A university plasma physics group wants to map electron density in low Earth orbit. It needs a two-unit CubeSat that carries four Langmuir probes in undisturbed plasma, ahead of its own body. The group builds and operates the satellite itself. It needs one to fly and one to keep on the bench for fault finding, so both must come apart with hand tools. Every release must be testable under gravity and reset by hand.

The satellite rides in a standard 2U dispenser. Once loaded, it can be reached only through the dispenser's side door at half length, for arming and charging. It must restart in sunlight with a flat battery, and must not charge up electrically while the probes collect.

The maker is a small spacecraft workshop with machining, sheet metal, printing and electronics assembly. Outside suppliers offer casting, moulding, forging, plating, springs and circuit boards.

| Need | Target or limit |
|---|---|
| Quantity | 2 a year |
| Dispenser fit | 100 × 100 mm over the rails, 227 mm long; rails at least 8.5 mm wide |
| Stowed parts | At most 6.5 mm outside the rail planes; none past the rail ends |
| Mass | At most 2.0 kg |
| Launch | 15 g, any direction |
| Probes | Four, each at its own bias up to 10 V; collecting part at least 100 mm outside the body's sides and 30 mm ahead of its front end |
| Pointing | Probe end within 10° of the flight direction, against 1 µN m lasting 1,400 s |
| Power | 4 W from any long side facing the sun; 15 Wh stored; 7.4 V nominal |
| Radio | 437 MHz; at least half the transmitter's power radiated |
| Safety | Three independent inhibits, unaffected by 1.5 mm end play; nothing shed in orbit |
| Electronics | Accepts the group's PC/104 modules, 90.17 × 95.89 mm, 104-pin bus |

## Design

**1. What the launch and the dispenser ask**

At the 2.0 kg limit, 15 g gives 2.0 × 147 = 294 N. Strength is not the difficulty. Room is: the probes must stand far outside a body that may have nothing more than 6.5 mm proud of its rails. Heights below count from the lower rail feet, and the probe end is the top.

**2. Two milled frames, joined by ribs**

Four separate rails would get their parallelism from many screwed joints. I mill two rails and three cross bars as one frame, so each pair is true from the machine. Two frames and six ribs make the body, in 6061-T6. The frames are anodised, so that the rails don't cold-weld to the dispenser.

Solid 8.5 mm rails would leave 83 mm between them, and the modules are 90.17 mm wide. Each rail is therefore hollowed to an angle that the board corners reach into. The thinnest section, beside a switch striker, is about 27 mm². With all 294 N on one rail that is 11 MPa in direct compression, with some bending on top.

**3. A stack hung from the middle**

Eight M3 rods screw into the two middle ribs, four up and four down. Boards and spacers thread on from the middle outward, so either half comes apart without the other. The rods' far ends sit in the end ribs, which stops them swaying.

From the bottom the boards are interface, radio, power, computer, control and actuator. Radio and computer have milled shield lids.

**4. Probes that fold over the front edge**

A straight boom hinged at the front edge would open level with the front end and miss the 30 mm. So each boom is an L. Its short leg lies over the front plate when stowed, and its long leg runs down the side.

The short leg can only be as long as the distance from the hinge to the stowed line, 53 mm from the middle. Hinges 14.5 mm from the middle allow a 38.5 mm rise. Each hinge is also set 19 mm sideways, so that the four form a pinwheel.

Open, the needle lies 34.5 mm ahead of the rail ends. Its 25 mm bare length starts 160 mm from the hinge, which is 160 + 14.5 − 50 = 124.5 mm outside the rails. Stowed, the boom clears the cover glass by 1.25 mm.

The boom is 1.5 mm phosphor bronze tube with a coaxial lead inside. The lead's core feeds the needle, and its screen drives a guard behind the needle at the same bias. Needle, guard, boom and front plate are gold plated, for an even collecting surface. The probe board sits in a shielded box under the plate, and an electron emitter in the plate's centre limits charging.

**5. Four short whips at the other end**

A single dipole has blind directions. Four whips, fed 90° apart and canted 45° away from the body, cover more sky.

A quarter wave at 437 MHz is 172 mm. A 2 mm steel rod reaching that far from the hinge weighs 4.1 g and, held level on the bench, asks 0.040 N × 89 mm = 3.6 mN m of its hinge. That is more than the spring below gives when open. I use 117 mm, which asks 1.7 mN m, and a matching network on the antenna board. The price is lost power: an estimated 70% is radiated.

**6. Springs to open, a melted line to release**

Each hinge has a torsion spring of 0.4 mm wire. For a boom, 185,000 × 0.4⁴ / (64 × 3 × 10.1) = 2.4 mN m per radian. Wound 85° when open and 175° when stowed, it gives about 3.5 to 7.5 mN m. The boom's weight asks 1.2 mN m on the bench. By the same sum the whip's spring gives 2.7 mN m at its open stop, an estimated 2.2 after friction, against 1.7 mN m of weight.

One polyethylene line a side holds whip and boom in nylon rests. A small spring keeps it at 3 N and takes up creep. The line crosses two resistors, either of which melts it at four times its rating. A second lashing on the front plate holds each boom until the satellite points forward.

**7. One wheel and three coils for pointing**

Coils alone give no torque about the field line. Three wheels would hold every axis, but each weighs about 0.15 kg with its housing, and two more would take 1.8 kg past the limit. One wheel with its axis across the orbit plane gives gyroscopic stiffness, and the coils trim it.

- **Need:** 1 µN m × 1,400 s = 1.4 mN m s; 10° is 0.175 rad, so at least 8 mN m s.
- **Rotor:** the brass rim is 59 g at a 15.8 mm radius of gyration. With web and magnet ring the inertia is 16,900 g mm².
- **Result:** at 7,000 rpm, 12.4 mN m s, so the drift is 1.4 / 12.4 = 0.113 rad, or 6.5°. The last 1,000 rpm to the motor's top speed absorb pitch disturbance.
- **Motor:** 0.23 mN m continuous spins it up in about a minute, friction aside.
- **Bearings:** 82 g at 15 g is 12 N, on two 683 bearings rated at roughly 100 N static each. The cup-shaped rotor has its centre of mass between them.
- **Coils:** two cored rods and an air coil, about 0.2 A m² each. In a 30 µT field that is 6 µN m.

Wheel and rods stand on a 5 mm carrier clamped to the stack rods, 1 mm clear of the actuator board. The board is clamped at the four rods, but their load doesn't bend it.

**8. Power and inhibits**

Each long side has two panels of two cells: 2 × 4.7 V × 0.5 A = 4.7 W. One 18650 cell stores 9.6 Wh, which is too little; two in series store 19.2 Wh at 7.4 V. Sunlight feeds the loads past the charger, so a flat battery doesn't stop a restart.

Three spring plungers in the rail feet work three switches: two control the supply's plus line, and the third the battery's return and the low-voltage cut-off. Each switch is pressed 2 mm beyond its click. Arming jack and charging port lie behind an opening at half length.

**9. Making two a year**

No piece repays tooling.

- **Frames, ribs, plate, clevises, housings, lids:** milled from solid 6061-T6; the ribs' cross holes are drilled and tapped in jigs.
- **Pins, plungers, pivots, sleeves, flywheel:** turned; press seats and bearing journals ground.
- **Rests, tensioners, saddles, coil former:** PA12, printed from powder, which insulates and needs no supports.
- **Booms:** bent from capillary tube. **Cover and battery tabs:** laser cut.
- **Boards:** FR4, etched and assembled.
- **Bought:** cells, connectors, bearings, motor parts, switches, resistors and fasteners.

**10. Leads that survive assembly**

Three of the four lower panels have a service loop in their lead, so they can be plugged in before they are screwed down. The rear one and the upper four have direct leads, with less slack for that. The antenna's 50 ohm cable and the service lead run down the 3.9 mm between the boards' edges and the side panels. Notches for them would have to be cut 3 mm deep into every module in the lower half. Boom leads pass a PTFE bush and keep a slack elbow for folding. A braid carries the feed across each whip hinge.

**Order of assembly**

1. Populate the boards; build battery, wheel and torque rods.
2. Screw rods into the middle ribs; thread on boards and spacers, then the carrier; tighten the nuts.
3. Set the end ribs on the rod ends.
4. Fit plungers and service board to the frames; screw both frames to the ribs.
5. Lower in the probe unit; fit the antenna unit.
6. Plug in and screw on the eight panels.
7. Test each release, fold the arms and tie the lines.

For service, with the arms open, a panel comes off with four screws and a plug. The rest comes apart in reverse order with hand tools, down to the soldered, bonded and pressed joints.

**Check against the brief**

| Target | Verdict |
|---|---|
| 2 a year | Met; no tooling |
| Dispenser fit | Met at nominal size: 100 × 100 × 227 mm, rails 8.5 mm; that is the least width allowed, so its tolerance must be on the plus side only |
| Stowed parts | Met: 5.85 mm at the whip clevises; 0.5 mm inside the rail ends at the top, 0.8 mm at the bottom |
| 2.0 kg | Not yet shown: 1.8 kg calculated, which leaves 0.2 kg for the boards' small components, not in the model yet; to be confirmed on the scale |
| 15 g | Along the body 11 MPa direct in a rail; sideways load and stowed arms to be tested |
| Probe position | 124.5 mm outside: met. 34.5 mm ahead by the nominal sizes, to be measured: the open stop bears only 3 mm from the hinge axis, so 0.07 mm of error there moves the needle's tip by the 4.5 mm in hand. If a needle sits low, its block's stop must be filed back |
| Four biases to 10 V | To be tested |
| Pointing within 10° | To be tested; 6.5° calculated |
| 4 W a side | To be tested hot; 4.7 W by cell rating, which leaves 15% for heat and the trackers' losses, still to be worked out |
| 15 Wh, 7.4 V | Met: 19.2 Wh, 7.4 V |
| Restart with a flat battery | To be tested |
| Charging limited | To be tested |
| 437 MHz, half radiated | To be tested; 70% estimated |
| Three inhibits, 1.5 mm end play | End play met, at 2 mm beyond the click; independence to be tested |
| Nothing shed | To be tested; the side lines' ends are tied, but both resistors heat at once, and the 2.5 mm of line between them must not come free; the plate lashings must be shown to shed nothing either |
| PC/104 modules | Partly met: outline, rod holes and bus fit, and the leads pass outside the plain edges, but a module must replace one of the six boards; the group must say which, or whether it needs a free place |
| Release under gravity | To be tested, with the reset by hand; booms have 3.5 mN m before friction against 1.2, whips only 2.2 against 1.7 mN m, less the braid's stiffness. A whip that stalls needs a stronger spring |

Weak spots still open: each boom's plate lashing has a single resistor, so its failure costs one probe. It needs a second one, unless the group agrees to the risk. The arms are held open by spring torque alone, with no catch; its hold while the satellite turns must be worked out. The 430 stainless torque rod cores keep some magnetism, which must be measured.

design.py (build123d, millimetres) builds the pieces and their assembly, and ends with product, the parts list, where each made piece names the folder of its shop programs. Its other words: bodies: what moves as one, the first standing still; joins: how the copies of a body hold; joints: a tree, each at 0 in the pose drawn; stops: copies that meet at the end of a range; followers: pushed along until they touch; springs: their two ends; cables: drawn only; order: each copy with the way it comes from, and how far; show: about six seconds of the product at work; yearly: how many are made in a year; spec: the ratings, loads, sizes and flows of such a product; drives: what moves each axis; balances: it walks, flies, swims or balances. Part 1 of 3:

FILE: design.py
"""A two-unit CubeSat with four Langmuir probes and a canted turnstile antenna, as it flies."""

import math

from build123d import *

# Heights count from the lower rail feet. The whole satellite is lifted until its whip tips touch z = 0.

# ---------------------------------------------------------------- structure
WIDTH, LENGTH = 100, 227  # over the rails, which mate with a 2U dispenser (CubeSat Design Specification)
RAIL, RAIL_ROUND, FOOT, FOOT_CHAMFER = 8.5, 1, 7, 0.5
HALF, MIDDLE, DECK = WIDTH / 2, LENGTH / 2, LENGTH - FOOT
RAIL_IN = HALF - RAIL
SEAT = 49  # the faces on which the solar panels lie
FLANGE_IN, WEB_IN = 48.2, 45.5  # each rail is an angle, so that the boards reach into it
END_BAR, END_BAR_IN = 10, 43  # height and inner face of the end bars and end ribs
BAND, BAND_IN = 29, 45  # height of the middle bars and ribs, and the bars' inner face
WINDOW_ROUND, POCKET_ROUND, RIB_ROUND, NOTCH_ROUND = 3.5, 1.2, 2.6, 1.4
FOOT_ROUND = 1.4  # where a foot meets an end bar
RAIL_GAP = 0.1  # between a rib and a rail's flange
EAR, EAR_REACH, GUSSET, RIB_NOTCH = 5, 19.5, 6, 4  # the ribs' ears, which take the frame screws
EAR_SCREW_Y, EAR_SCREW_DOWN = 32.5, 6
EAR_CROP = 1  # the probe unit's corners pass the end ribs' ears by 0.7
BAND_WALL, SHELF, LUG_WALL, LUG_REACH, SPACER_ROOM = 3.5, 10, 3.1, 9.4, 42.6  # middle ribs
ROD_SEAT, ROD_SEAT_DEPTH = 3.1, 3.5
DECK_SCREW = (45.5, 23.5)  # out from the middle, and along each side
DECK_THREAD, PANEL_THREAD, SMALL_THREAD, BRACKET_THREAD = 4.8, 4.2, 4.1, 5.2  # depths of the blind threads
PITCH = {1.6: 0.35, 2: 0.4, 2.5: 0.45, 3: 0.5}
CLEAR = {1.6: 1.8, 2: 2.2, 2.5: 2.7, 3: 3.2}
SINK = 2.24  # a countersunk head's diameter over its thread's (ISO 10642)
LEAD_IN = 0.3
EDGE_BREAK = 0.3  # on the edges of the rails, the access port and the gold plate that a hand meets
PORT, SERVICE_BOARD, SERVICE_SCREW, SERVICE_POST = (26, 11), (58, 16), 26, 10  # the access port in the -x band and the board behind it
JACK_X, USB_X, SERVICE_SOCKET_AT = -8.5, 3.5, (15.9, 3)  # on the service board

# ---------------------------------------------------------------- solar panels
PCB = 1.6
PANEL_W, PANEL_H, PANEL_SCREW_X, PANEL_SCREW_IN = 82.6, 99.5, 38, 3.5
PANEL_Z = (FOOT + PANEL_H / 2, DECK - PANEL_H / 2)
PANEL_HOLES = [(x * PANEL_SCREW_X, y * (PANEL_H / 2 - PANEL_SCREW_IN)) for x in (-1, 1) for y in (-1, 1)]
BAND_SCREW_Z = DECK - PANEL_H + PANEL_SCREW_IN - MIDDLE
CELL_W, CELL_H, CELL_CROP, CELL_T, CELL_GAP, CELL_DROP = 80, 40, 13.5, 0.3, 2.4, 1
GLASS_T, BUS_BAR = 0.1, 1  # the cover glass leaves the front contact free along the upper edge
FILM_T, FILM_IN = 0.1, 2  # silicone under each cell, which lets the board grow in the heat
CELL_Y = [k * (CELL_H + CELL_GAP) / 2 - CELL_DROP for k in (1, -1)]
TAB_ROWS = [k * (CELL_H + CELL_GAP) - CELL_DROP for k in (1, 0, -1)]
TAB_X, TAB_W, FOIL = (-21, 0, 21), 7.5, 0.05
TAB_FOOT, TAB_LAP, TAB_LOOP = 0.8, 0.8, 0.25  # on the board each way, on the cell, and the height of the relief loops
DIODE_X, DIODE = -10.5, (7, 1.4, 0.7)
SUN_AT, SUN = (9.5, TAB_ROWS[0] + 0.5), (3, 2, 0.8)
PANEL_SOCKET_AT, LYING_DEEP, LYING_H, LYING_PLUG = (16, 24), 4.2, 3.4, 4  # on the back

# ---------------------------------------------------------------- probe unit
PLATE_HALF, PLATE_T, PLATE_CROP = 49, 1.5, 16
BOX_HALF, BOX_CROP, BOX_WALL, BOX_ROUND = 42.5, 17.5, 2, 3.5  # the shielded box under the plate
CEILING, RIM_H, SHIELD_H, SHIELD_FLOOR, BOX_BOSS = 1.5, 5.5, 11, 3.5, 3  # the first two are depths under the deck
BOX_SCREW = 31.5
SHIELD_WINDOW, SHIELD_LEAD_IN = (7, 15), 0.8  # for the plug, and the chamfer that leads the unit in between the ribs
EMITTER_HOLE, EMITTER_D = 2.5, 8
BOOM_AT = (-19, -14.5)  # the boom that points to -y; the others follow as a pinwheel
BOOM_D, BOOM_WALL, BOOM_RISE, BOOM_REACH, BOOM_BEND, BOOM_TAIL = 1.5, 0.25, 38.5, 185, 3, 1.5
FOLD_RELIEF = 0.15  # a folded arm lies on its rest, and so far off the hinge's own stop
NEEDLE_D, NEEDLE_BARE, SLEEVE_L = 0.5, 25, 8
GUARD_L, GUARD_GAP, GUARD_SLEEVE = 18, 1, (1.9, 7)  # behind the needle and at its bias, insulated from the boom; 15 of it are bare
GUARD_END = BOOM_REACH - NEEDLE_BARE
BOOM_RUN = GUARD_END - GUARD_L - GUARD_GAP
BLOCK_X, BLOCK_W, BLOCK_BASE, BLOCK_ROUND, BARREL_R, BARREL_ROUND = (-12.5, 3.5), 8, 3.3, 1.2, 3.2, 3
DOOR_GAP, POCKET_PLAY = 0.5, 0.1  # each block stands in a pocket, so that only the rails' ends meet the dispenser's door
BLOCK_Z = LENGTH - DOOR_GAP - 2 * BARREL_R
BLOCK_SUNK = DECK + PLATE_T - BLOCK_Z
BLOCK_BORE, PIVOT_D, PIVOT_BACK, PIVOT_END, ARBOR_D, ARBOR_L = 4.8, 4.75, -2.5, 3.3, 2.2, 5.5
TIP_D, TIP_HOLE, TIP_L, TIP_LEAD_IN = 1.2, 1.3, 1.5, 0.2  # this thin journal takes the spring's side load, so that friction costs a quarter of its torque at most
DRIVER_SLOT = (1.1, 0.5)  # the spring is wound here
FERRULE_D, FERRULE_FLAT, FERRULE_FLAT_TOP, FERRULE_SCREW_L, FERRULE_THREAD = 2.5, 1.1, 1.2, 2, 2.8
LEAD_SLOT, LEAD_SLOT_FLOOR = 1.2, 1.3  # across the pivot: the leads bend here as the boom folds
BOOM_SLOT, LEAD_ROOM, LEAD_HOLE, LEAD_HOLE_Y = FERRULE_D + 0.2, (1.7, 2.7), 3, 0.85
NEEDLE_PAD, GUARD_PAD, BOND_PAD = (7, -5), (7, -7), (9, -5)  # on the probe board, from the boom
BUSH_BORE, BUSH_L, BUSH_FLANGE, BUSH_SEAT = 2.2, 2, (4, 0.6), (4.2, 0.7)
BLOCK_SCREWS, BLOCK_THREAD = [(-10.8, y) for y in (-2, 2)], 3
SOLDER_PLAY = 0.05
MELT_AT, MELT_D, MELT_L, MELT_PITCH, MELT_WIRE, MELT_HOLE = (BOOM_AT[0], -39), 2.4, 6, 7.62, 0.5, 1.2
MELT_Z = DECK + PLATE_T + 0.9 - MELT_D / 2
MELT_RECESS, MELT_ROUND = (10, 4.4, 1.9), 1.5  # the line is threaded under the resistor here

# ---------------------------------------------------------------- hinge springs
SPRING_BEND, SPRING_LEG, LEG_HOLE, LEG_SLOT = 0.8, 1.5, 0.6, 1.1  # one leg sits in a hole, and the other slides into a slot
BOOM_SPRING = dict(wire=0.4, radius=1.5, turns=10, apart=90, length=5.8)  # apart: degrees between the legs, as drawn
WHIP_SPRING = dict(wire=0.4, radius=2.2, turns=9, apart=180, length=5.6)
BOOM_PRELOAD, WHIP_PRELOAD = 85, 85  # degrees; 3.5 to 7.5 mNm on a boom, whose weight asks 1.2 on the bench, and 2.2 to 6.6 mNm on a whip, which asks 1.7
BOOM_LEG, WHIP_LEG = (math.hypot(s["radius"], SPRING_BEND) for s in (BOOM_SPRING, WHIP_SPRING))
BLOCK_FLOOR = PIVOT_BACK - BOOM_SPRING["length"]
BLOCK_LEG_Y = (BOOM_SPRING["wire"] - LEG_SLOT) / 2 + 0.05  # the middle of the block's slot; the leg presses on its +y wall

# ---------------------------------------------------------------- launch rests, on the lower panels' upper margin
REST_OUT = BOOM_RISE - BOOM_AT[1] - BOOM_D / 2  # from the middle to the underside of a folded boom or whip
REST_Y, REST, REST_NOTCH, LINE_TUNNEL, LINE_SLOT_FLOOR = 46, (5, 4, 2.6), 2.2, (0.8, 0.6), 1.5
PEG_Y, PEG_D, PEG_L, PEG_HOLE = 1.3, 1.2, 1.4, 1.4
SIDE_MELT_X = (-14, -11.5)  # two in parallel; the line climbs over them from the boom's rest, and drops into the tensioner
SIDE_MELT_D, SIDE_MELT_L, SIDE_MELT_PITCH, SIDE_MELT_WIRE, SIDE_MELT_UP, SIDE_MELT_TOE = 1.6, 3.6, 5.4, 0.4, 0.5, 0.8
TENSIONER_X, TENSIONER_END, TENSIONER_ROOM, TENSIONER_ROOF = -9, 1.6, 2.3, 0.8  # its mouth, its end walls, the width and height of the spring's room, and the roof over it
TENSIONER_MOUTH, KNOT_GATE, BEAD = (0.8, 1.2), (1.2, 1.7), (2, 0.5, 1.5)  # the line's knot passes the gate, but not the bead
TENSIONER_SPRING = dict(wire=0.3, outer=2, active_coils=16, free_length=11, fitted_length=10)  # 0.9 N as drawn, and 3 N once the line has drawn the bead in by 2.3
TENSIONER_L = TENSIONER_SPRING["fitted_length"] + BEAD[2] + 2 * TENSIONER_END

# ---------------------------------------------------------------- the guards' rests, which reach over the cells from their cropped corners
GUARD_REST_AT, GUARD_REST_SLANT, GUARD_REST_W, GUARD_REST_H, GUARD_REST_UNDER = (BOOM_AT[0], 9), 25, 3, 3, 0.8
GUARD_REST_NOSE, GUARD_REST_FOOT, GUARD_REST_PEGS = 2.8, (13.5, 21.5), (15, 20)  # along the arm, from its notch
GUARD_LIFT = 0.4  # the notch stands so much higher than the boom's other rest: the line bends the boom over it
BOOM_FOLD = round(90 - math.degrees(GUARD_LIFT / (BLOCK_Z + BARREL_R - PANEL_Z[0] - GUARD_REST_AT[1])), 3)

# ---------------------------------------------------------------- antenna unit
WHIP_D, WHIP_REACH, WHIP_ROOT, WHIP_FOLD = 2, 117, 6, 135
WHIP_AT = (31.5, -REST_OUT - WHIP_D / 2, 3.4)  # the pivot on the -y side; its clevis keeps 1.4 from the rail foot, and 0.8 from the plane of the rail ends
HOLDER_D, HOLDER_BALL, HOLDER_BODY, HOLDER_L, HOLDER_TIP, HOLDER_EYE, HOLDER_FLAT = 4, 1.9, 7, 12, 3.2, 2.5, 3.4
BRAID_EYE, BRAID_LUG, BRAID_LOOP = 4.4, -1.8, 2.4  # a braid carries the feed across the hinge: its holes in the holder and the clevis, and its slack
LUG_R, LUG_T, EYE_PLAY, CLEVIS_BACK, SPRING_ROOM = 2.6, 1.75, 0.1, 5, 2.5
EYE_SIDE = HOLDER_EYE / 2 + EYE_PLAY
CLEVIS_X = (-EYE_SIDE - LUG_T, HOLDER_EYE / 2 + WHIP_SPRING["length"] + LUG_T)
TAIL_L, TAIL_T, TAIL_SCREWS, TAIL_TOP = 32.5, 3.4, (21.5, 26), FOOT - PCB - WHIP_AT[2]
TAIL_DOWELS, DOWEL, DOWEL_HOLE = (17.5, 30), (2, 5), 2.05  # they set the clevis on the board, and its screws only clamp it
TAIL_RELIEF = (3.8, 13, 1.2)  # from, to and depth: air between the live clevis and the frame over it
WHIP_ENTRY, ENTRY_OUT, ENTRY_BACK = 180 - WHIP_FOLD, 2.45, 0.25  # the slot for the spring's leg: its slant, and the middle of its round end
PIN_HOLE, PIN_D, PIN_ARBOR, PIN_SEAT, PRESS = 2, 1.95, 2.4, 2.5, 0.02  # press fits are ground pins in reamed holes
SPRING_SLEEVE_D, SPRING_SLEEVE_BORE, SPRING_SLEEVE_L = 3.6, 2.45, 5.2  # on the pin's arbor; it keeps the coil centred
ANTENNA_HALF, ANTENNA_NOTCH = 48.2, 40
MAGNETOMETER_AT, MAGNETOMETER, MAGNETOMETER_SCREW, STANDOFF_L, STANDOFF_AF = (-27, 0), (18, 32), 13, 6, 4
LIFT = WHIP_REACH * math.cos(math.radians(180 - WHIP_FOLD)) + WHIP_D / 2 * math.sin(math.radians(WHIP_FOLD)) - WHIP_AT[2]

# ---------------------------------------------------------------- switch plungers
PLUNGER_AT, PLUNGER_BORE, PLUNGER_D, PLUNGER_L, PLUNGER_NOSE, TRAVEL = (46.3, 45.2), 4, 3.95, 10, 1, 7
PLUNGER_FEET = ((0, 1), (1, 1), (1, -1))  # frame and hand. The third, in the far foot, opens the battery's return
PLUNGER_FLOOR, OVERTRAVEL, SPIGOT_D, STEM_D, STEM_SEAT, STEM_HOLE = 15.5, 0.3, 2.9, 2.36, 2.4, 2.5
STRIKER_T, STRIKER_HUB, STRIKER_STEP, STRIKER_POCKET, SET_SCREW_IN, SET_SCREW_L = 1.7, 4, -6, 36, 4.4, 3
STRIKER_PLAN = [(1.8, 1.8), (-4.2, 1.8), (-4.2, -5), (-7.2, -9), (-7.2, -14.5), (-2.2, -14.5), (-2.2, -SET_SCREW_IN), (1.8, -SET_SCREW_IN)]  # about the stem
SETTING = 0.8  # each way: with the nose flush, the striker is slid up the stem to 2 past the switch's click, and locked
STRIKER_Z = FOOT + END_BAR
STEM_END = STRIKER_Z + TRAVEL + STRIKER_HUB + SETTING  # from the nose
PLUNGER_SPRING = dict(wire=0.25, outer=3.7, active_coils=11, free_length=17, fitted_length=PLUNGER_FLOOR + TRAVEL - PLUNGER_L)
SWITCH_AT, SWITCH_CASE, SWITCH_PINS = (41.5, 31.5), (5.4, 13.3, 7), (-5.08, 0, 5.08)
BUTTON_Y, BUTTON_D, BUTTON_OUT, BUTTON_TRAVEL = 1.5, 2.2, 3.7, 3.3

# ---------------------------------------------------------------- the stack: PC/104 boards, holes, pins and spacing
BOARD_W, BOARD_D = 90.17, 95.89
ROD_Y, FRONT_RODS, REAR_RODS, ROD_L = 42.865, (-40.005, 40.005), (-36.195, 37.465), 99
RODS = [(x, -ROD_Y) for x in FRONT_RODS] + [(x, ROD_Y) for x in REAR_RODS]
GAP, TALL_GAP, SPACER_D = 15.24, 22.86, 4.8
BUS_AT, BUS_PITCH, BUS_GRID, BUS_PIN, BUS_HOLE = (0.635, 39.2), 2.54, (26, 4), 0.64, 1
BUS_BODY, BUS_TALL_BODY, BUS_TAIL, BUS_SHORT_TAIL, BUS_SOCKET = 11.05, 18.67, 12.2, 2.9, 7
COMPUTER_Z = MIDDLE - SHELF / 2 - GAP - PCB
POWER_Z = COMPUTER_Z - TALL_GAP - PCB
RADIO_Z = POWER_Z - GAP - PCB
INTERFACE_Z = RADIO_Z - GAP - PCB
CONTROL_Z = MIDDLE + SHELF / 2 + GAP
ACTUATOR_Z = CONTROL_Z + PCB + GAP
EXTENDER_Z = CONTROL_Z - GAP
ANTENNA_Z, PROBE_Z = FOOT - PCB, DECK - RIM_H - PCB
MAGNETOMETER_Z = FOOT + STANDOFF_L
ROD_START = MIDDLE + 0.25  # the two rods of a corner meet in the middle rib, 0.5 apart
NUT_AF, NUT_H, NUT_COLLAR = 5.5, 2.4, 1.6
CAN_AT, CAN, CAN_WALL, CAN_SCREW_IN = (-6, -6), (60, 56, 10), 3, 3  # the lids that shield the radio and the computer
SHIELDED = ("Radio board", "Computer board")

# ---------------------------------------------------------------- battery
BATTERY_Y, BATTERY_PITCH, BATTERY_UP, BATTERY_D, BATTERY_L = -10, 20, 10.7, 18.4, 65
BRACKET_X, BRACKET, BRACKET_BORE, BRACKET_SCREW = 22, (6, 46, 21.5), 18.7, 20  # the bores take the largest 18650 cell (IEC 61960), with room for the adhesive
STRAP_T, STRAP_W, STRAP_PIN, STRAP_BELOW, STRAP_HOLE = 0.3, 5, 1.5, 2.8, 1.8
HEATER_L, HEATER_T = 34, 0.3
THERMISTOR, THERMISTOR_X, THERMISTOR_SOCKET_Y = (4, 3, 1.5), 28.5, 28  # one on each can, at its minus end and away from the heater
STRAPS = [(x * (BATTERY_L + STRAP_T) / 2, BATTERY_Y + y * BATTERY_PITCH / 2) for y in (-1, 1) for x in (-1, 1)]
BRACKET_SCREWS = [(x * BRACKET_X, BATTERY_Y + y * BRACKET_SCREW) for x in (-1, 1) for y in (-1, 1)]

# ---------------------------------------------------------------- magnetorquers, 0.2 A m2 each
CORE_D, CORE_L, CORE_UP, WINDING_D, WINDING_L = 6, 60, 9, 12, 46
TORQUE_RODS = [((0, 23.5), 0), ((-26, -14.5), 90)]  # middle and direction
SADDLE, SADDLE_AT, SADDLE_SCREW, SADDLE_BORE, TAPPING_PILOT, TAPPING_DEPTH = (6, 14), 26.5, 4.7, 6.2, 1.7, 6
COIL_Y, COIL_ROOT, COIL_ROUND, COIL_BUILD, COIL_H = -1, (66, 52), 8, 4, 8
FORMER_WALL, FORMER_CHEEK, FORMER_LIP, FORMER_SCREW, FORMER_BOSS = 2, 1.2, 5, (27, 20), 7
FORMER_H = COIL_H + 2 * FORMER_CHEEK

# ---------------------------------------------------------------- momentum wheel, along its axis from the housing's back
WHEEL_AT, HOUSING, HOUSING_L, HOUSING_ROUND, HOUSING_BORE, HOUSING_FLOOR = (3, 0), 42, 19.5, 4, 38, 5
SENSOR_ROOM, SENSOR_DEPTH, SHAFT_HOLE, PHASE_AT, PHASE_HOLE = 24, 3, 6, (0, -8.5), 2
TUBE_D, TUBE_END, TUBE_STEP = 9.5, 15, 11.5
BEARING_BORE, BEARING_D, BEARING_W, BEARING_RING, BEARING_Z = 3, 7, 3, (4.3, 4.6), (6, 12)
BEARING_SEAT = BEARING_D + 0.03  # 683 bearings, bonded with retaining compound
STATOR_D, STATOR_Z, ROTOR_D, RIM_D, RIM_Z, WEB_Z = 20, (8, 14), (21, 25), 37, (6.5, 18.5), 15.5
SHAFT_HEAD, SHAFT_HEAD_END, SHAFT_SHOULDER, MAGNET = 5.6, 5.3, 4.2, (4, 1.5)
SHAFT_TIGHT, SHAFT_SLIDING, HUB_BORE = 3.005, 2.98, 2.5  # the first bearing is pressed on; the second slides, and is bonded while the wave washer preloads both
CORNER_SCREW, CORNER_THREAD, FOOT_SCREW_X, FOOT_SCREW_Z, COVER_T, WHEEL_BOARD = 17, 4.2, 13.5, (4.5, 15), 1.5, 40

# ---------------------------------------------------------------- the carrier of the wheel and the torque rods, clamped on the four stack rods over the actuator board
CARRIER_T, CARRIER_UP, CARRIER_BOSS, CARRIER_HEAD_ROOM, CARRIER_FLOOR = 5, 1, 6, 5, 1.6
CARRIER_PLAN = [(-44, -47), (-17.5, -47), (-17.5, -20), (21, -20), (34, -33), (34, -47), (44, -47), (44, -28), (33, -17), (33, 20), (42, 29), (42, 47), (34.3, 47), (34.3, 32),
                (-33, 32), (-33, 47), (-41, 47), (-41, 32), (-34.5, 25.5), (-34.5, -36), (-44, -36)]  # round the bus connector and the board's sockets
CARRIER_WINDOW = ((2, 13), (39, 24))  # middle and size
CARRIER_Z = ACTUATOR_Z + PCB + CARRIER_UP + CARRIER_T  # its top
WHEEL_Z = CARRIER_Z + HOUSING / 2

# ---------------------------------------------------------------- sockets: ways, place, direction, and top (1) or underside (-1)
SOCKET_PITCH, SOCKET_DEEP, SOCKET_H, PLUG_H, COAX_H = 1.25, 3.7, 4.7, 5.7, 6.5
PANEL_LEAD_X, PANEL_LEAD_IN = 26.5, 38
PANEL_SOCKETS = {"front": ((PANEL_LEAD_X, -PANEL_LEAD_IN), 0, 1), "right": ((PANEL_LEAD_IN, PANEL_LEAD_X), 90, 1),
                 "rear": ((-41, 22), 270, 1), "left": ((-PANEL_LEAD_IN, -PANEL_LEAD_X), 270, 1)}
SOCKETS = {
    "Magnetometer board": {"field": (4, (-3, 0), 90, 1)},
    "Interface board": {"service": (6, (-32, 12), 90, 1), "field": (4, (-28, 0), 90, -1)},
    "Power board": {**{use: (6, *place) for use, place in PANEL_SOCKETS.items()}, "heater": (2, (0, -38), 0, 1),
                    **{f"thermistor {n}": (2, (k * THERMISTOR_X, BATTERY_Y + k * THERMISTOR_SOCKET_Y), 90 + 90 * k, 1) for n, k in ((1, -1), (2, 1))}},
    "Control board": {"coil": (2, (0, -39), 0, -1)},
    "Actuator board": {**{use: (4, *place) for use, place in PANEL_SOCKETS.items()}, "right": (4, (PANEL_LEAD_IN, 15), 90, 1), "wheel": (8, (WHEEL_AT[0], 14), 0, 1),
                       "probe": (8, (PANEL_LEAD_IN, -2), 90, 1), "rod x": (2, (-11, 11), 0, 1), "rod y": (2, (-PANEL_LEAD_IN, 0), 270, 1)},
    "Wheel board": {"wheel": (8, (0, 9), 180, 1)},
    "Probe board": {"probe": (8, (28, 0), 90, -1)},
}
COAX_X = {"Radio board": 33, "Antenna board": 26}

UP, DOWN = (Align.CENTER, Align.CENTER, Align.MIN), (Align.CENTER, Align.CENTER, Align.MAX)


def pinwheel(*points):
    """Each point on all four sides."""
    return [p for x, y in points for p in ((x, y), (-y, x), (-x, -y), (y, -x))]


def corners(x, y, about=(0, 0)):
    return [(about[0] + i * x, about[1] + j * y) for i in (-1, 1) for j in (-1, 1)]


DECK_SCREWS = pinwheel(DECK_SCREW, (DECK_SCREW[0], -DECK_SCREW[1]))
ANTENNA_SCREWS = corners(*DECK_SCREW)
BOX_SCREWS = corners(BOX_SCREW, BOX_SCREW)
LEAD_HOLES = pinwheel((BOOM_AT[0], BOOM_AT[1] + LEAD_HOLE_Y))
NEEDLE_PADS, GUARD_PADS, BOND_PADS = (pinwheel((BOOM_AT[0] + x, BOOM_AT[1] + y)) for x, y in (NEEDLE_PAD, GUARD_PAD, BOND_PAD))
RESTS = [(x, REST_Y) for x in (BOOM_AT[0], WHIP_AT[0])]
TENSIONER_PEGS = [(TENSIONER_END / 2, -PEG_Y), (TENSIONER_L - TENSIONER_END / 2, PEG_Y)]
GUARD_PEGS = [(-far * math.cos(math.radians(GUARD_REST_SLANT)), -far * math.sin(math.radians(GUARD_REST_SLANT))) for far in GUARD_REST_PEGS]
PEG_HOLES = [(x + dx, y + dy) for (x, y), pegs in (*[(at, [(0, -PEG_Y), (0, PEG_Y)]) for at in RESTS], ((TENSIONER_X, REST_Y), TENSIONER_PEGS), (GUARD_REST_AT, GUARD_PEGS)) for dx, dy in pegs]
SERVICE_HOLES = [(k * SERVICE_SCREW, 0) for k in (-1, 1)]
BLOCK_HOLES = pinwheel(*[(BOOM_AT[0] + x, BOOM_AT[1] + y) for x, y in BLOCK_SCREWS])
MELT_HOLES = pinwheel(*[(MELT_AT[0] + k * MELT_PITCH / 2, MELT_AT[1]) for k in (-1, 1)])
CLEVIS_HOLES = pinwheel(*[(WHIP_AT[0], WHIP_AT[1] + y) for y in TAIL_SCREWS])
CLEVIS_DOWELS = pinwheel(*[(WHIP_AT[0], WHIP_AT[1] + y) for y in TAIL_DOWELS])
STANDOFFS = [(MAGNETOMETER_AT[0], MAGNETOMETER_AT[1] + k * MAGNETOMETER_SCREW) for k in (-1, 1)]
SWITCH_HOLES = [((-1) ** frame * SWITCH_AT[0], (-1) ** frame * hand * (SWITCH_AT[1] + y)) for frame, hand in PLUNGER_FEET for y in SWITCH_PINS]
CAN_SCREWS = corners(CAN[0] / 2 - CAN_SCREW_IN, CAN[1] / 2 - CAN_SCREW_IN)
CAN_HOLES = [(CAN_AT[0] + x, CAN_AT[1] + y) for x, y in CAN_SCREWS]
FORMER_HOLES = corners(*FORMER_SCREW, (0, COIL_Y))
SADDLE_HOLES = [p for at, way in TORQUE_RODS for p in corners(*((SADDLE_AT, SADDLE_SCREW) if way == 0 else (SADDLE_SCREW, SADDLE_AT)), at)]
WHEEL_FEET = [(WHEEL_AT[0] + k * FOOT_SCREW_X, WHEEL_AT[1] - z) for k in (-1, 1) for z in FOOT_SCREW_Z]
WHEEL_CORNERS = corners(CORNER_SCREW, CORNER_SCREW)


# ================================================================ features that many pieces have
def face_at(origin, out):
    """A place on a face that looks toward out; holes go in from there."""
    return Plane(origin, z_dir=out).location


def hole(d, depth):
    Cylinder(d / 2, depth, align=DOWN, mode=Mode.SUBTRACT)


def tapped(m, depth):
    """A blind thread, with its core hole two pitches deeper."""
    hole(m, depth)
    hole(m - PITCH[m], depth + 2 * PITCH[m])


def lead_in(d, size=LEAD_IN):
    Cone(d / 2, d / 2 + size, size, align=DOWN, mode=Mode.SUBTRACT)


def countersunk(m, depth):
    hole(CLEAR[m], depth)
    lead_in(CLEAR[m], (SINK * m - CLEAR[m]) / 2)


def turned(profile):
    """A solid of revolution about z from (diameter, z) corners."""
    with BuildPart() as piece:
        with BuildSketch(Plane.XZ):
            Polygon(*[(d / 2, z) for d, z in profile], align=None)
        revolve(axis=Axis.Z)
    return piece.part


def tube(outer, inner, z0, z1):
    return turned([(inner, z0), (outer, z0), (outer, z1), (inner, z1)])


def coil_spring(wire, outer, fitted_length, **_):
    return tube(outer, outer - 2 * wire, 0, fitted_length)


def near(vertices, *points):
    return [v for v in vertices if any(math.dist((abs(v.X), v.Y), p) < 0.01 for p in points)]


def mirrored(half):
    return half + [(-x, y) for x, y in reversed(half)]


# ================================================================ structure
def hands_of(frame):
    return [hand for k, hand in PLUNGER_FEET if k == frame]


def rail_frame(hands):
    """Two rails and three bars, milled from one plate. hands: 1 for a plunger in the +y foot, -1 for one in the -y foot."""
    band = (MIDDLE - BAND / 2, MIDDLE + BAND / 2)
    bays = [(FOOT + END_BAR, band[0]), (band[1], DECK - END_BAR)]
    with BuildPart() as frame:
        with Locations(*[(HALF - RAIL / 2, k * (HALF - RAIL / 2), 0) for k in (-1, 1)]):
            Box(RAIL, RAIL, LENGTH, align=UP)
        chamfer(frame.edges().filter_by(Axis.Z, reverse=True), FOOT_CHAMFER)
        with BuildSketch() as rails:
            with Locations(*[(HALF - RAIL / 2, k * (HALF - RAIL / 2)) for k in (-1, 1)]):
                Rectangle(RAIL, RAIL)
            chamfer([v for v in rails.vertices() if min(v.X, abs(v.Y)) < HALF - RAIL / 2], EDGE_BREAK)
            RectangleRounded(WIDTH, WIDTH, RAIL_ROUND, mode=Mode.INTERSECT)
        extrude(amount=LENGTH, mode=Mode.INTERSECT)
        with BuildSketch(Plane.YZ.offset(END_BAR_IN)):
            with Locations((0, MIDDLE)):
                Rectangle(WIDTH - RAIL, LENGTH - FOOT)
            with Locations((0, 0), (0, LENGTH)):
                RectangleRounded(2 * RAIL_IN, 2 * FOOT, FOOT_ROUND, mode=Mode.SUBTRACT)
            for z0, z1 in bays:
                with Locations((0, (z0 + z1) / 2)):
                    RectangleRounded(2 * RAIL_IN, z1 - z0, WINDOW_ROUND, mode=Mode.SUBTRACT)
        extrude(amount=SEAT - END_BAR_IN)
        steps = [(END_BAR_IN, -FLANGE_IN, FOOT, DECK), (BAND_IN, -FLANGE_IN, bays[0][0], bays[1][1]), *[(WEB_IN, -FLANGE_IN, *bay) for bay in bays]]
        pockets = [(hand, FLANGE_IN, STRIKER_POCKET, STRIKER_Z, STEM_END + 0.5) for hand in hands]  # for the strikers
        for hand, floor, y0, z0, z1 in [(1, *step) for step in steps] + pockets:
            with BuildSketch(Plane.YZ.offset(RAIL_IN)):
                with Locations((hand * (y0 + FLANGE_IN) / 2, (z0 + z1) / 2)):
                    RectangleRounded(FLANGE_IN - y0, z1 - z0, POCKET_ROUND)
            extrude(amount=floor - RAIL_IN, mode=Mode.SUBTRACT)
        with Locations(*[face_at((SEAT, y, z + up), (1, 0, 0)) for z in PANEL_Z for y, up in PANEL_HOLES]):
            hole(2.5, SEAT - END_BAR_IN)
        with Locations(*[face_at((SEAT, y, z), (1, 0, 0)) for y, z in FRAME_SCREWS]):
            countersunk(2.5, SEAT - END_BAR_IN)
        with Locations(*[face_at((DECK_SCREW[0], k * DECK_SCREW[1], z), (0, 0, out)) for k in (-1, 1) for z, out in ((FOOT, -1), (DECK, 1))]):
            tapped(2, DECK_THREAD)
        with Locations(*[face_at((PLUNGER_AT[0], hand * PLUNGER_AT[1], 0), (0, 0, -1)) for hand in hands]):
            hole(PLUNGER_BORE, PLUNGER_FLOOR)
            hole(STEM_HOLE, STRIKER_Z)
            lead_in(PLUNGER_BORE)
    return frame.part


def make_side_frame():
    """The +x frame."""
    return rail_frame(hands_of(0))


def make_service_frame():
    """The -x frame. The safety pin is pulled and the cells are charged through its port, which lies behind the dispenser's access door"""
    with BuildPart() as frame:
        add(rail_frame(hands_of(1)))
        with BuildSketch(Plane.YZ.offset(SEAT)):
            with Locations((0, MIDDLE)):
                RectangleRounded(*PORT, WINDOW_ROUND)
        extrude(amount=BAND_IN - SEAT, mode=Mode.SUBTRACT)
        chamfer(frame.edges(Select.LAST).group_by(Axis.X)[-1], EDGE_BREAK)
        with Locations(*[face_at((SEAT, y, MIDDLE), (1, 0, 0)) for y, _ in SERVICE_HOLES]):
            countersunk(2, SEAT - BAND_IN)
    return frame.part


END_SCREWS = [(k * EAR_SCREW_Y, z) for z in (FOOT + EAR_SCREW_DOWN, DECK - EAR_SCREW_DOWN) for k in (-1, 1)]
BAND_SCREWS = corners(EAR_SCREW_Y, BAND_SCREW_Z, (0, MIDDLE))
FRAME_SCREWS = END_SCREWS + BAND_SCREWS


def end_rib(seats):
    """Outer face at y = 0, deck face at z = 0. seats: from and to, along x, of the seat that takes each rod's end."""
    wide, ear_in, step = SEAT - END_BAR_IN, END_BAR_IN - EAR, RAIL_IN - RAIL_GAP
    with BuildPart() as rib:
        with BuildSketch() as plan:
            Polygon(*mirrored([(step, 0), (step, RIB_NOTCH), (END_BAR_IN, RIB_NOTCH), (END_BAR_IN, EAR_REACH), (ear_in, EAR_REACH), (ear_in, wide + GUSSET), (ear_in - GUSSET, wide)]), align=None)
            chamfer(near(plan.vertices(), (ear_in, EAR_REACH)), EAR_CROP)
            fillet(near(plan.vertices(), (ear_in, wide + GUSSET), (ear_in - GUSSET, wide)), WINDOW_ROUND)
            fillet(near(plan.vertices(), (step, RIB_NOTCH)), NOTCH_ROUND)
        extrude(amount=-END_BAR)
        with BuildSketch(Plane.XY.offset(-END_BAR)):
            for k in (-1, 1):
                with Locations((k * sum(seats) / 2, SEAT - ROD_Y)):
                    SlotCenterToCenter(seats[1] - seats[0], ROD_SEAT) if seats[1] > seats[0] else Circle(ROD_SEAT / 2)
        extrude(amount=ROD_SEAT_DEPTH, mode=Mode.SUBTRACT)
        with Locations(*[face_at((k * PANEL_SCREW_X, 0, -PANEL_SCREW_IN), (0, -1, 0)) for k in (-1, 1)]):
            tapped(2.5, PANEL_THREAD)
        with Locations(*[face_at((k * END_BAR_IN, SEAT - EAR_SCREW_Y, -EAR_SCREW_DOWN), (k, 0, 0)) for k in (-1, 1)]):
            hole(2.5, EAR)
        with Locations(*[(k * DECK_SCREW[1], SEAT - DECK_SCREW[0], 0) for k in (-1, 1)]):
            tapped(2, DECK_THREAD)
    return rib.part


FRONT_SEATS, REAR_SEATS = (FRONT_RODS[1], FRONT_RODS[1]), (-REAR_RODS[0], REAR_RODS[1])


def make_front_end_rib():
    return end_rib(FRONT_SEATS)


def make_rear_end_rib():
    """Its seats are short slots, so that one piece suits the uneven hole pattern at both ends."""
    return end_rib(REAR_SEATS)


def middle_rib(rods):
    """The grey band: outer face at y = 0, a lug for the rods in each corner."""
    ear_in, slant = BAND_IN - EAR, BAND_IN - EAR - SPACER_ROOM
    with BuildPart() as rib:
        with BuildSketch() as plan:
            Polygon(*mirrored([(BAND_IN, 0), (BAND_IN, EAR_REACH), (ear_in, EAR_REACH), (ear_in, LUG_REACH - slant), (SPACER_ROOM, LUG_REACH), (SPACER_ROOM, BAND_WALL)]), align=None)
            fillet(near(plan.vertices(), (SPACER_ROOM, BAND_WALL), (SPACER_ROOM, LUG_REACH)), RIB_ROUND)
        extrude(amount=BAND / 2, both=True)
        left, right = rods[0] + LUG_WALL, rods[1] - LUG_WALL
        with BuildSketch() as lugs:
            Polygon((-BAND_IN, 0), (BAND_IN, 0), (BAND_IN, EAR_REACH), (ear_in, EAR_REACH), (ear_in, LUG_REACH + LUG_WALL), (right, LUG_REACH), (right, BAND_WALL),
                    (left, BAND_WALL), (left, LUG_REACH), (-ear_in, LUG_REACH + LUG_WALL), (-ear_in, EAR_REACH), (-BAND_IN, EAR_REACH), align=None)
            fillet([v for v in lugs.vertices() if 0 < v.Y < EAR_REACH], RIB_ROUND)
        extrude(amount=SHELF / 2, both=True)
        with Locations(*[(k * (RAIL_IN - RAIL_GAP + RAIL / 2), 0, 0) for k in (-1, 1)]):
            Box(RAIL, 2 * (SEAT - FLANGE_IN + RAIL_GAP), BAND, mode=Mode.SUBTRACT)  # rebates for the rails' flanges
        with Locations(*[(x, SEAT - ROD_Y, SHELF / 2) for x in rods]):
            hole(3, SHELF)
        with Locations(*[face_at((x, 0, z), (0, -1, 0)) for x, z in corners(PANEL_SCREW_X, BAND_SCREW_Z)]):
            hole(2.5, BAND_WALL + 1)
        with Locations(*[face_at((x, SEAT - EAR_SCREW_Y, z), (x, 0, 0)) for x, z in corners(BAND_IN, BAND_SCREW_Z)]):
            hole(2.5, EAR)
    return rib.part


TURNED_REAR_RODS = (-REAR_RODS[1], -REAR_RODS[0])


def make_front_middle_rib():
    return middle_rib(FRONT_RODS)


def make_rear_middle_rib():
    return middle_rib(TURNED_REAR_RODS)


def make_spacer():
    return tube(SPACER_D, CLEAR[3], 0, GAP)


def make_tall_spacer():
    return tube(SPACER_D, CLEAR[3], 0, TALL_GAP)


# ================================================================ switch plungers
SPIGOT_END = PLUNGER_FLOOR - OVERTRAVEL
PLUNGER_PROFILE = [(STEM_D - 2 * LEAD_IN, STEM_END), (STEM_D, STEM_END - LEAD_IN), (STEM_D, SPIGOT_END), (SPIGOT_D, SPIGOT_END), (SPIGOT_D, PLUNGER_L),
                   (PLUNGER_D - 0.4, PLUNGER_L), (PLUNGER_D, PLUNGER_L - 0.2), (PLUNGER_D, 0)]


def make_plunger():
    """Its nose is at z = 0. The spigot guides the spring, and meets the floor of the bore only once the nose is below the foot's face."""
    with BuildPart() as plunger:
        add(turned([(0, STEM_END), *PLUNGER_PROFILE, (0, 0)]))
        fillet(plunger.edges().filter_by(GeomType.CIRCLE).sort_by(Axis.Z)[0], PLUNGER_NOSE)
    return plunger.part


def make_striker():
    """Held on the stem by a set screw, which a key reaches through the frame's window. Its straight side runs on the floor of the rail's pocket, and its tail works the switch."""
    with BuildPart() as striker:
        with BuildSketch() as plan:
            Polygon(*STRIKER_PLAN, align=None)
            fillet([v for v in plan.vertices() if v.X < 0], POCKET_ROUND)
        extrude(amount=STRIKER_HUB)
        with Locations((0, STRIKER_STEP, STRIKER_T)):
            Box(20, 20, STRIKER_HUB, align=(Align.CENTER, Align.MAX, Align.MIN), mode=Mode.SUBTRACT)
        with Locations((0, 0, STRIKER_HUB)):
            hole(STEM_SEAT, STRIKER_HUB)
        with Locations(face_at((0, -SET_SCREW_IN, STRIKER_HUB / 2), (0, -1, 0))):
            hole(2, SET_SCREW_IN)
    return striker.part


def make_mirrored_striker():
    """For the third plunger"""
    with BuildPart() as striker:
        add(make_striker())
        mirror(about=Plane.XZ, mode=Mode.REPLACE)
    return striker.part


def make_plunger_spring():
    return coil_spring(**PLUNGER_SPRING)


def make_switch_case():
    """Hangs under the board, which lies on z = 0."""
    with BuildPart() as case:
        Box(*SWITCH_CASE, align=DOWN)
        chamfer(case.edges().filter_by(Axis.X), 0.4)
        with Locations(face_at((0, BUTTON_Y, -SWITCH_CASE[2]), (0, 0, -1))):
            hole(BUTTON_D + 0.1, BUTTON_TRAVEL + 1.5)
        with Locations(*[(0, y, 0) for y in SWITCH_PINS]):
            Box(0.9, 0.5, 3.5, align=UP)
    return case.part


def make_switch_button():
    with BuildPart() as button:
        Cylinder(BUTTON_D / 2, BUTTON_OUT + 1.2, align=UP)
        fillet(button.edges().sort_by(Axis.Z)[0], 0.3)
    return button.part


# ================================================================ probe unit
def octagon(half, crop, radius=0):
    with BuildSketch() as outline:
        Rectangle(2 * half, 2 * half)
        chamfer(outline.vertices(), crop)
        if radius:
            fillet(outline.vertices(), radius)
    return outline.sketch


def box_room():
    """The inside of the shielded box, round its four screw bosses."""
    with BuildSketch() as room:
        add(octagon(BOX_HALF - BOX_WALL, BOX_CROP - BOX_WALL * (2 - math.sqrt(2))))
        with Locations(*BOX_SCREWS):
            Circle(BOX_BOSS, mode=Mode.SUBTRACT)
        fillet(room.vertices(), RIB_ROUND)
    return room.sketch


def block_plan(play=0):
    with BuildSketch() as plan:
        with Locations((sum(BLOCK_X) / 2, 0)):
            RectangleRounded(BLOCK_X[1] - BLOCK_X[0] + 2 * play, BLOCK_W + 2 * play, BLOCK_ROUND + play)
    return plan.sketch


def make_gold_plate():
    """Lies on the deck with z = 0. The rim under it is the upper half of the probe board's box."""
    top = Plane.XY.offset(PLATE_T)
    with BuildPart() as plate:
        extrude(octagon(PLATE_HALF, PLATE_CROP), amount=PLATE_T)
        chamfer(plate.edges().filter_by(Axis.Z, reverse=True), EDGE_BREAK)
        extrude(octagon(BOX_HALF, BOX_CROP, BOX_ROUND), amount=-RIM_H)
        extrude(Pos(0, 0, -CEILING) * box_room(), amount=CEILING - RIM_H, mode=Mode.SUBTRACT)
        for at, shape, depth in ((BOOM_AT, block_plan(POCKET_PLAY), BLOCK_SUNK), (MELT_AT, plain(*MELT_RECESS[:2], MELT_ROUND), MELT_RECESS[2])):
            with BuildSketch(top):
                with PolarLocations(0, 4), Locations(at):
                    add(shape)
            extrude(amount=-depth, mode=Mode.SUBTRACT)
        chamfer(plate.edges(Select.LAST).group_by(Axis.Z)[-1], EDGE_BREAK)  # the resistors' recesses
        with Locations(*[(x, y, PLATE_T) for x, y in DECK_SCREWS]):
            countersunk(2, PLATE_T)
        for points, d in ((BLOCK_HOLES, CLEAR[1.6]), (LEAD_HOLES, LEAD_HOLE), (MELT_HOLES, MELT_HOLE), ([(0, 0)], EMITTER_HOLE)):
            with Locations(*[(x, y, PLATE_T) for x, y in points]):
                hole(d, PLATE_T + CEILING)
        with Locations(*[(x, y, PLATE_T - BLOCK_SUNK) for x, y in LEAD_HOLES]):
            hole(*BUSH_SEAT)
        for x, y in BOX_SCREWS:  # two of the four threads run through
            with Locations(face_at((x, y, -RIM_H), (0, 0, -1))):
                hole(2, RIM_H + PLATE_T) if x * y > 0 else tapped(2, SMALL_THREAD)
    return plate.part


def make_probe_shield():
    """A tray under the probe board, with its rim at z = 0."""
    with BuildPart() as shield:
        extrude(octagon(BOX_HALF, BOX_CROP, BOX_ROUND), amount=-SHIELD_H)
        chamfer(shield.edges().group_by(Axis.Z)[0], SHIELD_LEAD_IN)
        extrude(box_room(), amount=SHIELD_FLOOR - SHIELD_H, mode=Mode.SUBTRACT)
        with Locations(*BOX_SCREWS):
            hole(CLEAR[2], SHIELD_H)
        with BuildSketch():
            with Locations(SOCKETS["Probe board"]["probe"][1]):
                RectangleRounded(*SHIELD_WINDOW, RIB_ROUND)
        extrude(amount=-SHIELD_H, mode=Mode.SUBTRACT)
    return shield.part


BLOCK_LEG_X = (BLOCK_FLOOR - SPRING_LEG, BLOCK_FLOOR + LEG_SLOT / 2)
BLOCK_LEG_DEPTH = BARREL_R - BOOM_LEG + BOOM_SPRING["wire"]
SLOT_FLOOR = BARREL_R - FERRULE_D / 2 - FOLD_RELIEF


def make_root_block():
    """Stands on z = 0, with the hinge along x and the boom at x = 0."""
    x0, x1 = BLOCK_X
    with BuildPart() as block:
        with BuildSketch(Plane.YZ.offset(x0)) as section:
            Rectangle(BLOCK_W, BLOCK_BASE, align=(Align.CENTER, Align.MIN))
            Rectangle(2 * BARREL_R, 2 * BARREL_R, align=(Align.CENTER, Align.MIN))
            fillet(section.vertices().group_by(Axis.Y)[-1], BARREL_ROUND)
        extrude(amount=x1 - x0)
        extrude(block_plan(), amount=2 * BARREL_R, mode=Mode.INTERSECT)
        with Locations(face_at((x1, 0, BARREL_R), (1, 0, 0))):
            hole(BLOCK_BORE, x1 - BLOCK_FLOOR)
            hole(TIP_HOLE, x1 - BLOCK_FLOOR + TIP_L + LEAD_IN)
            lead_in(BLOCK_BORE)
        with Locations(face_at((BLOCK_FLOOR, 0, BARREL_R), (1, 0, 0))):
            lead_in(TIP_HOLE, TIP_LEAD_IN)
        with BuildSketch(Plane.XY.offset(SLOT_FLOOR)):  # the ferrule's slot, whose end is the open stop
            with Locations((0, FERRULE_D / 2 - BLOCK_W / 2)):
                SlotOverall(BLOCK_W, BOOM_SLOT, rotation=90)
        extrude(amount=2 * BARREL_R, mode=Mode.SUBTRACT)
        wide, back = LEAD_ROOM
        with BuildSketch():  # the leads swing here as the boom folds
            with Locations((0, (back - wide / 2) / 2)):
                SlotOverall(back + wide / 2, wide, rotation=90)
        extrude(amount=BARREL_R, mode=Mode.SUBTRACT)
        with BuildSketch():  # the spring's leg, which is seen from below as it goes in
            with Locations((sum(BLOCK_LEG_X) / 2, BLOCK_LEG_Y)):
                SlotCenterToCenter(BLOCK_LEG_X[1] - BLOCK_LEG_X[0], LEG_SLOT)
        extrude(amount=BLOCK_LEG_DEPTH, mode=Mode.SUBTRACT)
        with Locations(*[face_at((x, y, 0), (0, 0, -1)) for x, y in BLOCK_SCREWS]):
            tapped(1.6, BLOCK_THREAD)
    return block.part


PIVOT_TIP = BLOCK_FLOOR - TIP_L
PIVOT_PROFILE = [(TIP_D - 0.4, PIVOT_TIP), (TIP_D, PIVOT_TIP + 0.2), (TIP_D, PIVOT_BACK - ARBOR_L), (ARBOR_D - 0.4, PIVOT_BACK - ARBOR_L), (ARBOR_D, PIVOT_BACK - ARBOR_L + 0.2),
                 (ARBOR_D, PIVOT_BACK), (PIVOT_D, PIVOT_BACK), (PIVOT_D, PIVOT_END - LEAD_IN), (PIVOT_D - 2 * LEAD_IN, PIVOT_END)]

def make_boom_pivot():
    """Along z, with the ferrule's socket toward +x."""
    with BuildPart() as pivot:
        add(turned([(0, PIVOT_TIP), *PIVOT_PROFILE, (0, PIVOT_END)]))
        with Locations(face_at((PIVOT_D / 2, 0, 0), (1, 0, 0))):
            hole(FERRULE_D + SOLDER_PLAY, PIVOT_D / 2 + BOOM_TAIL)
        with Locations((-LEAD_SLOT_FLOOR, 0, 0)):
            Box(PIVOT_D, PIVOT_D, LEAD_SLOT, align=(Align.MAX, Align.CENTER, Align.CENTER), mode=Mode.SUBTRACT)
        with Locations((0, 0, PIVOT_END)):
            hole(2, FERRULE_THREAD)
            Box(PIVOT_D, *DRIVER_SLOT, align=DOWN, mode=Mode.SUBTRACT)
        with Locations(face_at((0, -BOOM_LEG, PIVOT_BACK), (0, 0, -1))):
            hole(LEG_HOLE, SPRING_LEG + 0.2)
    return pivot.part


def make_boom_ferrule():
    """Soldered to the boom in a jig, away from the hinge. Its end sets the boom's height, and its flat, under the pivot's set screw, the boom's aim."""
    with BuildPart() as ferrule:
        add(tube(FERRULE_D, BOOM_D + SOLDER_PLAY, -BOOM_TAIL, BARREL_R))
        with Locations((FERRULE_FLAT, 0, FERRULE_FLAT_TOP)):
            Box(FERRULE_D, FERRULE_D, BARREL_R, align=(Align.MIN, Align.CENTER, Align.MAX), mode=Mode.SUBTRACT)
    return ferrule.part


def make_boom():
    """The shield of the coaxial boom, from the hinge's axis up and out to -y."""
    with BuildPart() as boom:
        with BuildLine(Plane.YZ):
            FilletPolyline((0, -BOOM_TAIL), (0, BOOM_RISE), (-BOOM_RUN, BOOM_RISE), radius=BOOM_BEND)
        with BuildSketch(Plane.XY.offset(-BOOM_TAIL)):
            Circle(BOOM_D / 2)
            Circle(BOOM_D / 2 - BOOM_WALL, mode=Mode.SUBTRACT)
        sweep()
    return boom.part


def make_guard():
    return tube(BOOM_D, BOOM_D - 2 * BOOM_WALL, 0, GUARD_L)


def make_guard_sleeve():
    across, long = GUARD_SLEEVE
    return tube(across, BOOM_D + SOLDER_PLAY, -long / 2, long / 2)


def make_needle():
    with BuildPart() as needle:
        Cylinder(NEEDLE_D / 2, SLEEVE_L + NEEDLE_BARE, align=UP)
    return needle.part


def make_needle_sleeve():
    return tube(BOOM_D - 2 * BOOM_WALL - SOLDER_PLAY, NEEDLE_D + SOLDER_PLAY, 0, SLEEVE_L)


def make_lead_bush():
    """Keeps the boom's leads off the plate's edges. Its flange lies on z = 0, shut in by the root block"""
    shank, (across, thick) = LEAD_HOLE - 0.1, BUSH_FLANGE
    return turned([(BUSH_BORE, thick - BUSH_L), (shank, thick - BUSH_L), (shank, 0), (across, 0), (across, thick), (BUSH_BORE, thick)])


def make_melt_resistor():
    """Lies in the plate's recess under the folded boom, with the line across it; its leads reach the probe board."""
    with BuildPart() as resistor:
        with BuildLine(Plane.XZ):
            foot = PROBE_Z - 1 - MELT_Z
            FilletPolyline((-MELT_PITCH / 2, foot), (-MELT_PITCH / 2, 0), (MELT_PITCH / 2, 0), (MELT_PITCH / 2, foot), radius=0.6)
        with BuildSketch(Plane.XY.offset(foot)):
            with Locations((-MELT_PITCH / 2, 0)):
                Circle(MELT_WIRE / 2)
        sweep()
        Cylinder(MELT_D / 2, MELT_L, rotation=(0, 90, 0))
        fillet([e for e in resistor.edges().filter_by(GeomType.CIRCLE) if abs(e.radius - MELT_D / 2) < 0.01], 0.5)
    return resistor.part


def make_emitter():
    nose, shoulder, top = EMITTER_HOLE - 0.1, RIM_H - CEILING - 0.3, RIM_H + PLATE_T - 0.2
    return turned([(0, 0), (EMITTER_D, 0), (EMITTER_D, shoulder), (nose, shoulder), (nose, top), (1.2, top), (1.2, top - 0.5), (0, top - 0.5)])


# ================================================================ launch rests
def make_arm_rest():
    """Stands on z = 0, with the folded arm along y. The line passes through the tunnel, and climbs back through the slot and over the arm"""
    with BuildPart() as rest:
        extrude(plain(*REST[:2], 0.5), amount=REST[2])
        with Locations((0, 0, REST_OUT - SEAT - PCB + REST_NOTCH / 2)):
            Cylinder(REST_NOTCH / 2, REST[1], rotation=(90, 0, 0), mode=Mode.SUBTRACT)
        Box(REST[0], *LINE_TUNNEL, align=UP, mode=Mode.SUBTRACT)
        with Locations((0, 0, LINE_SLOT_FLOOR)):
            Box(REST[0], LINE_TUNNEL[0], REST[2], align=UP, mode=Mode.SUBTRACT)
        with Locations((0, -PEG_Y, 0), (0, PEG_Y, 0)):
            Cylinder(PEG_D / 2, PEG_L, align=DOWN)
    return rest.part


def make_guard_rest():
    """Stands on z = 0, with its notch along y. It carries the folded probe just behind the needle, and passes 0.4 over the cover glass"""
    heel, toe = GUARD_REST_FOOT
    with BuildPart() as rest:
        with BuildSketch(Plane.XZ.rotated((0, 0, 180 + GUARD_REST_SLANT))):
            Polygon((-GUARD_REST_NOSE, GUARD_REST_UNDER), (heel, GUARD_REST_UNDER), (heel, 0), (toe, 0), (toe, GUARD_REST_H), (-GUARD_REST_NOSE, GUARD_REST_H), align=None)
        extrude(amount=GUARD_REST_W / 2, both=True)
        with Locations((0, 0, REST_OUT - SEAT - PCB + GUARD_LIFT + REST_NOTCH / 2)):
            Cylinder(REST_NOTCH / 2, 2 * GUARD_REST_W, rotation=(90, 0, 0), mode=Mode.SUBTRACT)
        with Locations(*GUARD_PEGS):
            Cylinder(PEG_D / 2, PEG_L, align=DOWN)
    return rest.part


def make_line_tensioner():
    """Stands on z = 0, with its mouth at x = 0; the board shuts it. The line runs through the spring and is knotted behind the bead"""
    with BuildPart() as case:
        with BuildSketch():
            with Locations((TENSIONER_L / 2, 0)):
                RectangleRounded(TENSIONER_L, REST[1], 0.5)
        extrude(amount=TENSIONER_ROOM + TENSIONER_ROOF)
        with Locations((TENSIONER_L / 2, 0, 0)):
            Box(TENSIONER_L - 2 * TENSIONER_END, TENSIONER_ROOM, TENSIONER_ROOM, align=UP, mode=Mode.SUBTRACT)
        for x, gate in ((0, TENSIONER_MOUTH), (TENSIONER_L, KNOT_GATE)):
            with Locations((x, 0, 0)):
                Box(2 * TENSIONER_END, *gate, align=UP, mode=Mode.SUBTRACT)
        with Locations(*TENSIONER_PEGS):
            Cylinder(PEG_D / 2, PEG_L, align=DOWN)
    return case.part


def make_tensioner_spring():
    return coil_spring(**TENSIONER_SPRING)


def make_side_melt_resistor():
    """Along y, on formed leads that stand on z = 0; the line is drawn over it"""
    low, high = SIDE_MELT_WIRE / 2, SIDE_MELT_UP + SIDE_MELT_D / 2
    knee, toe = ((SIDE_MELT_PITCH + k * SIDE_MELT_TOE) / 2 for k in (-1, 1))
    with BuildPart() as resistor:
        with BuildLine(Plane.YZ):
            FilletPolyline(*mirrored([(-toe, low), (-knee, low), (-knee, high)]), radius=SIDE_MELT_WIRE)
        with BuildSketch(Plane.XZ.offset(toe)):
            with Locations((0, low)):
                Circle(low)
        sweep()
        with Locations((0, 0, high)):
            Cylinder(SIDE_MELT_D / 2, SIDE_MELT_L, rotation=(90, 0, 0))
        fillet([e for e in resistor.edges().filter_by(GeomType.CIRCLE) if abs(e.radius - SIDE_MELT_D / 2) < 0.01], 0.3)
    return resistor.part


# ================================================================ hinge springs
def coil_of(radius, turns, apart, length, **_):
    """Degrees wound, pitch, and the angle by which each leg lies beyond the coil's end."""
    beyond = math.degrees(math.atan2(SPRING_BEND, radius))
    wound = 360 * turns + apart - 2 * beyond
    return wound, (length - 2 * SPRING_BEND) * 360 / wound, beyond


def torsion_spring(wire, radius, turns, apart, length):
    """Right-handed about z between two faces, z = 0 and length, with a leg into each; the first leg lies toward +x. Folding winds it tighter."""
    wound, pitch, beyond = coil_of(radius, turns, apart, length)
    leg = Vector(math.hypot(radius, SPRING_BEND), 0, 0)
    with BuildPart() as spring:
        with BuildLine() as path:
            helix = Helix(pitch, length - 2 * SPRING_BEND, radius, center=(0, 0, SPRING_BEND), mode=Mode.PRIVATE).rotate(Axis.Z, beyond)
            end, ease = leg.rotate(Axis.Z, apart) + (0, 0, length), 0.55 * SPRING_BEND
            Line(leg - (0, 0, SPRING_LEG), leg)
            Bezier(leg, leg + (0, 0, ease), helix @ 0 - helix % 0 * ease, helix @ 0)
            for k in range(4 * turns):  # a quarter turn at a time
                a, b, handle = k / turns / 4, (k + 1) / turns / 4, 4 / 3 * radius * math.tan(math.radians(wound / turns / 16))
                Bezier(helix @ a, helix @ a + helix % a * handle, helix @ b - helix % b * handle, helix @ b)
            Bezier(helix @ 1, helix @ 1 + helix % 1 * ease, end - (0, 0, ease), end)
            Line(end, end + (0, 0, SPRING_LEG))
        with BuildSketch(Plane(leg - (0, 0, SPRING_LEG))):
            Circle(wire / 2)
        sweep(path=path.wire())
    return spring.part


def make_boom_spring():
    return torsion_spring(**BOOM_SPRING)


def make_whip_spring():
    return torsion_spring(**WHIP_SPRING)
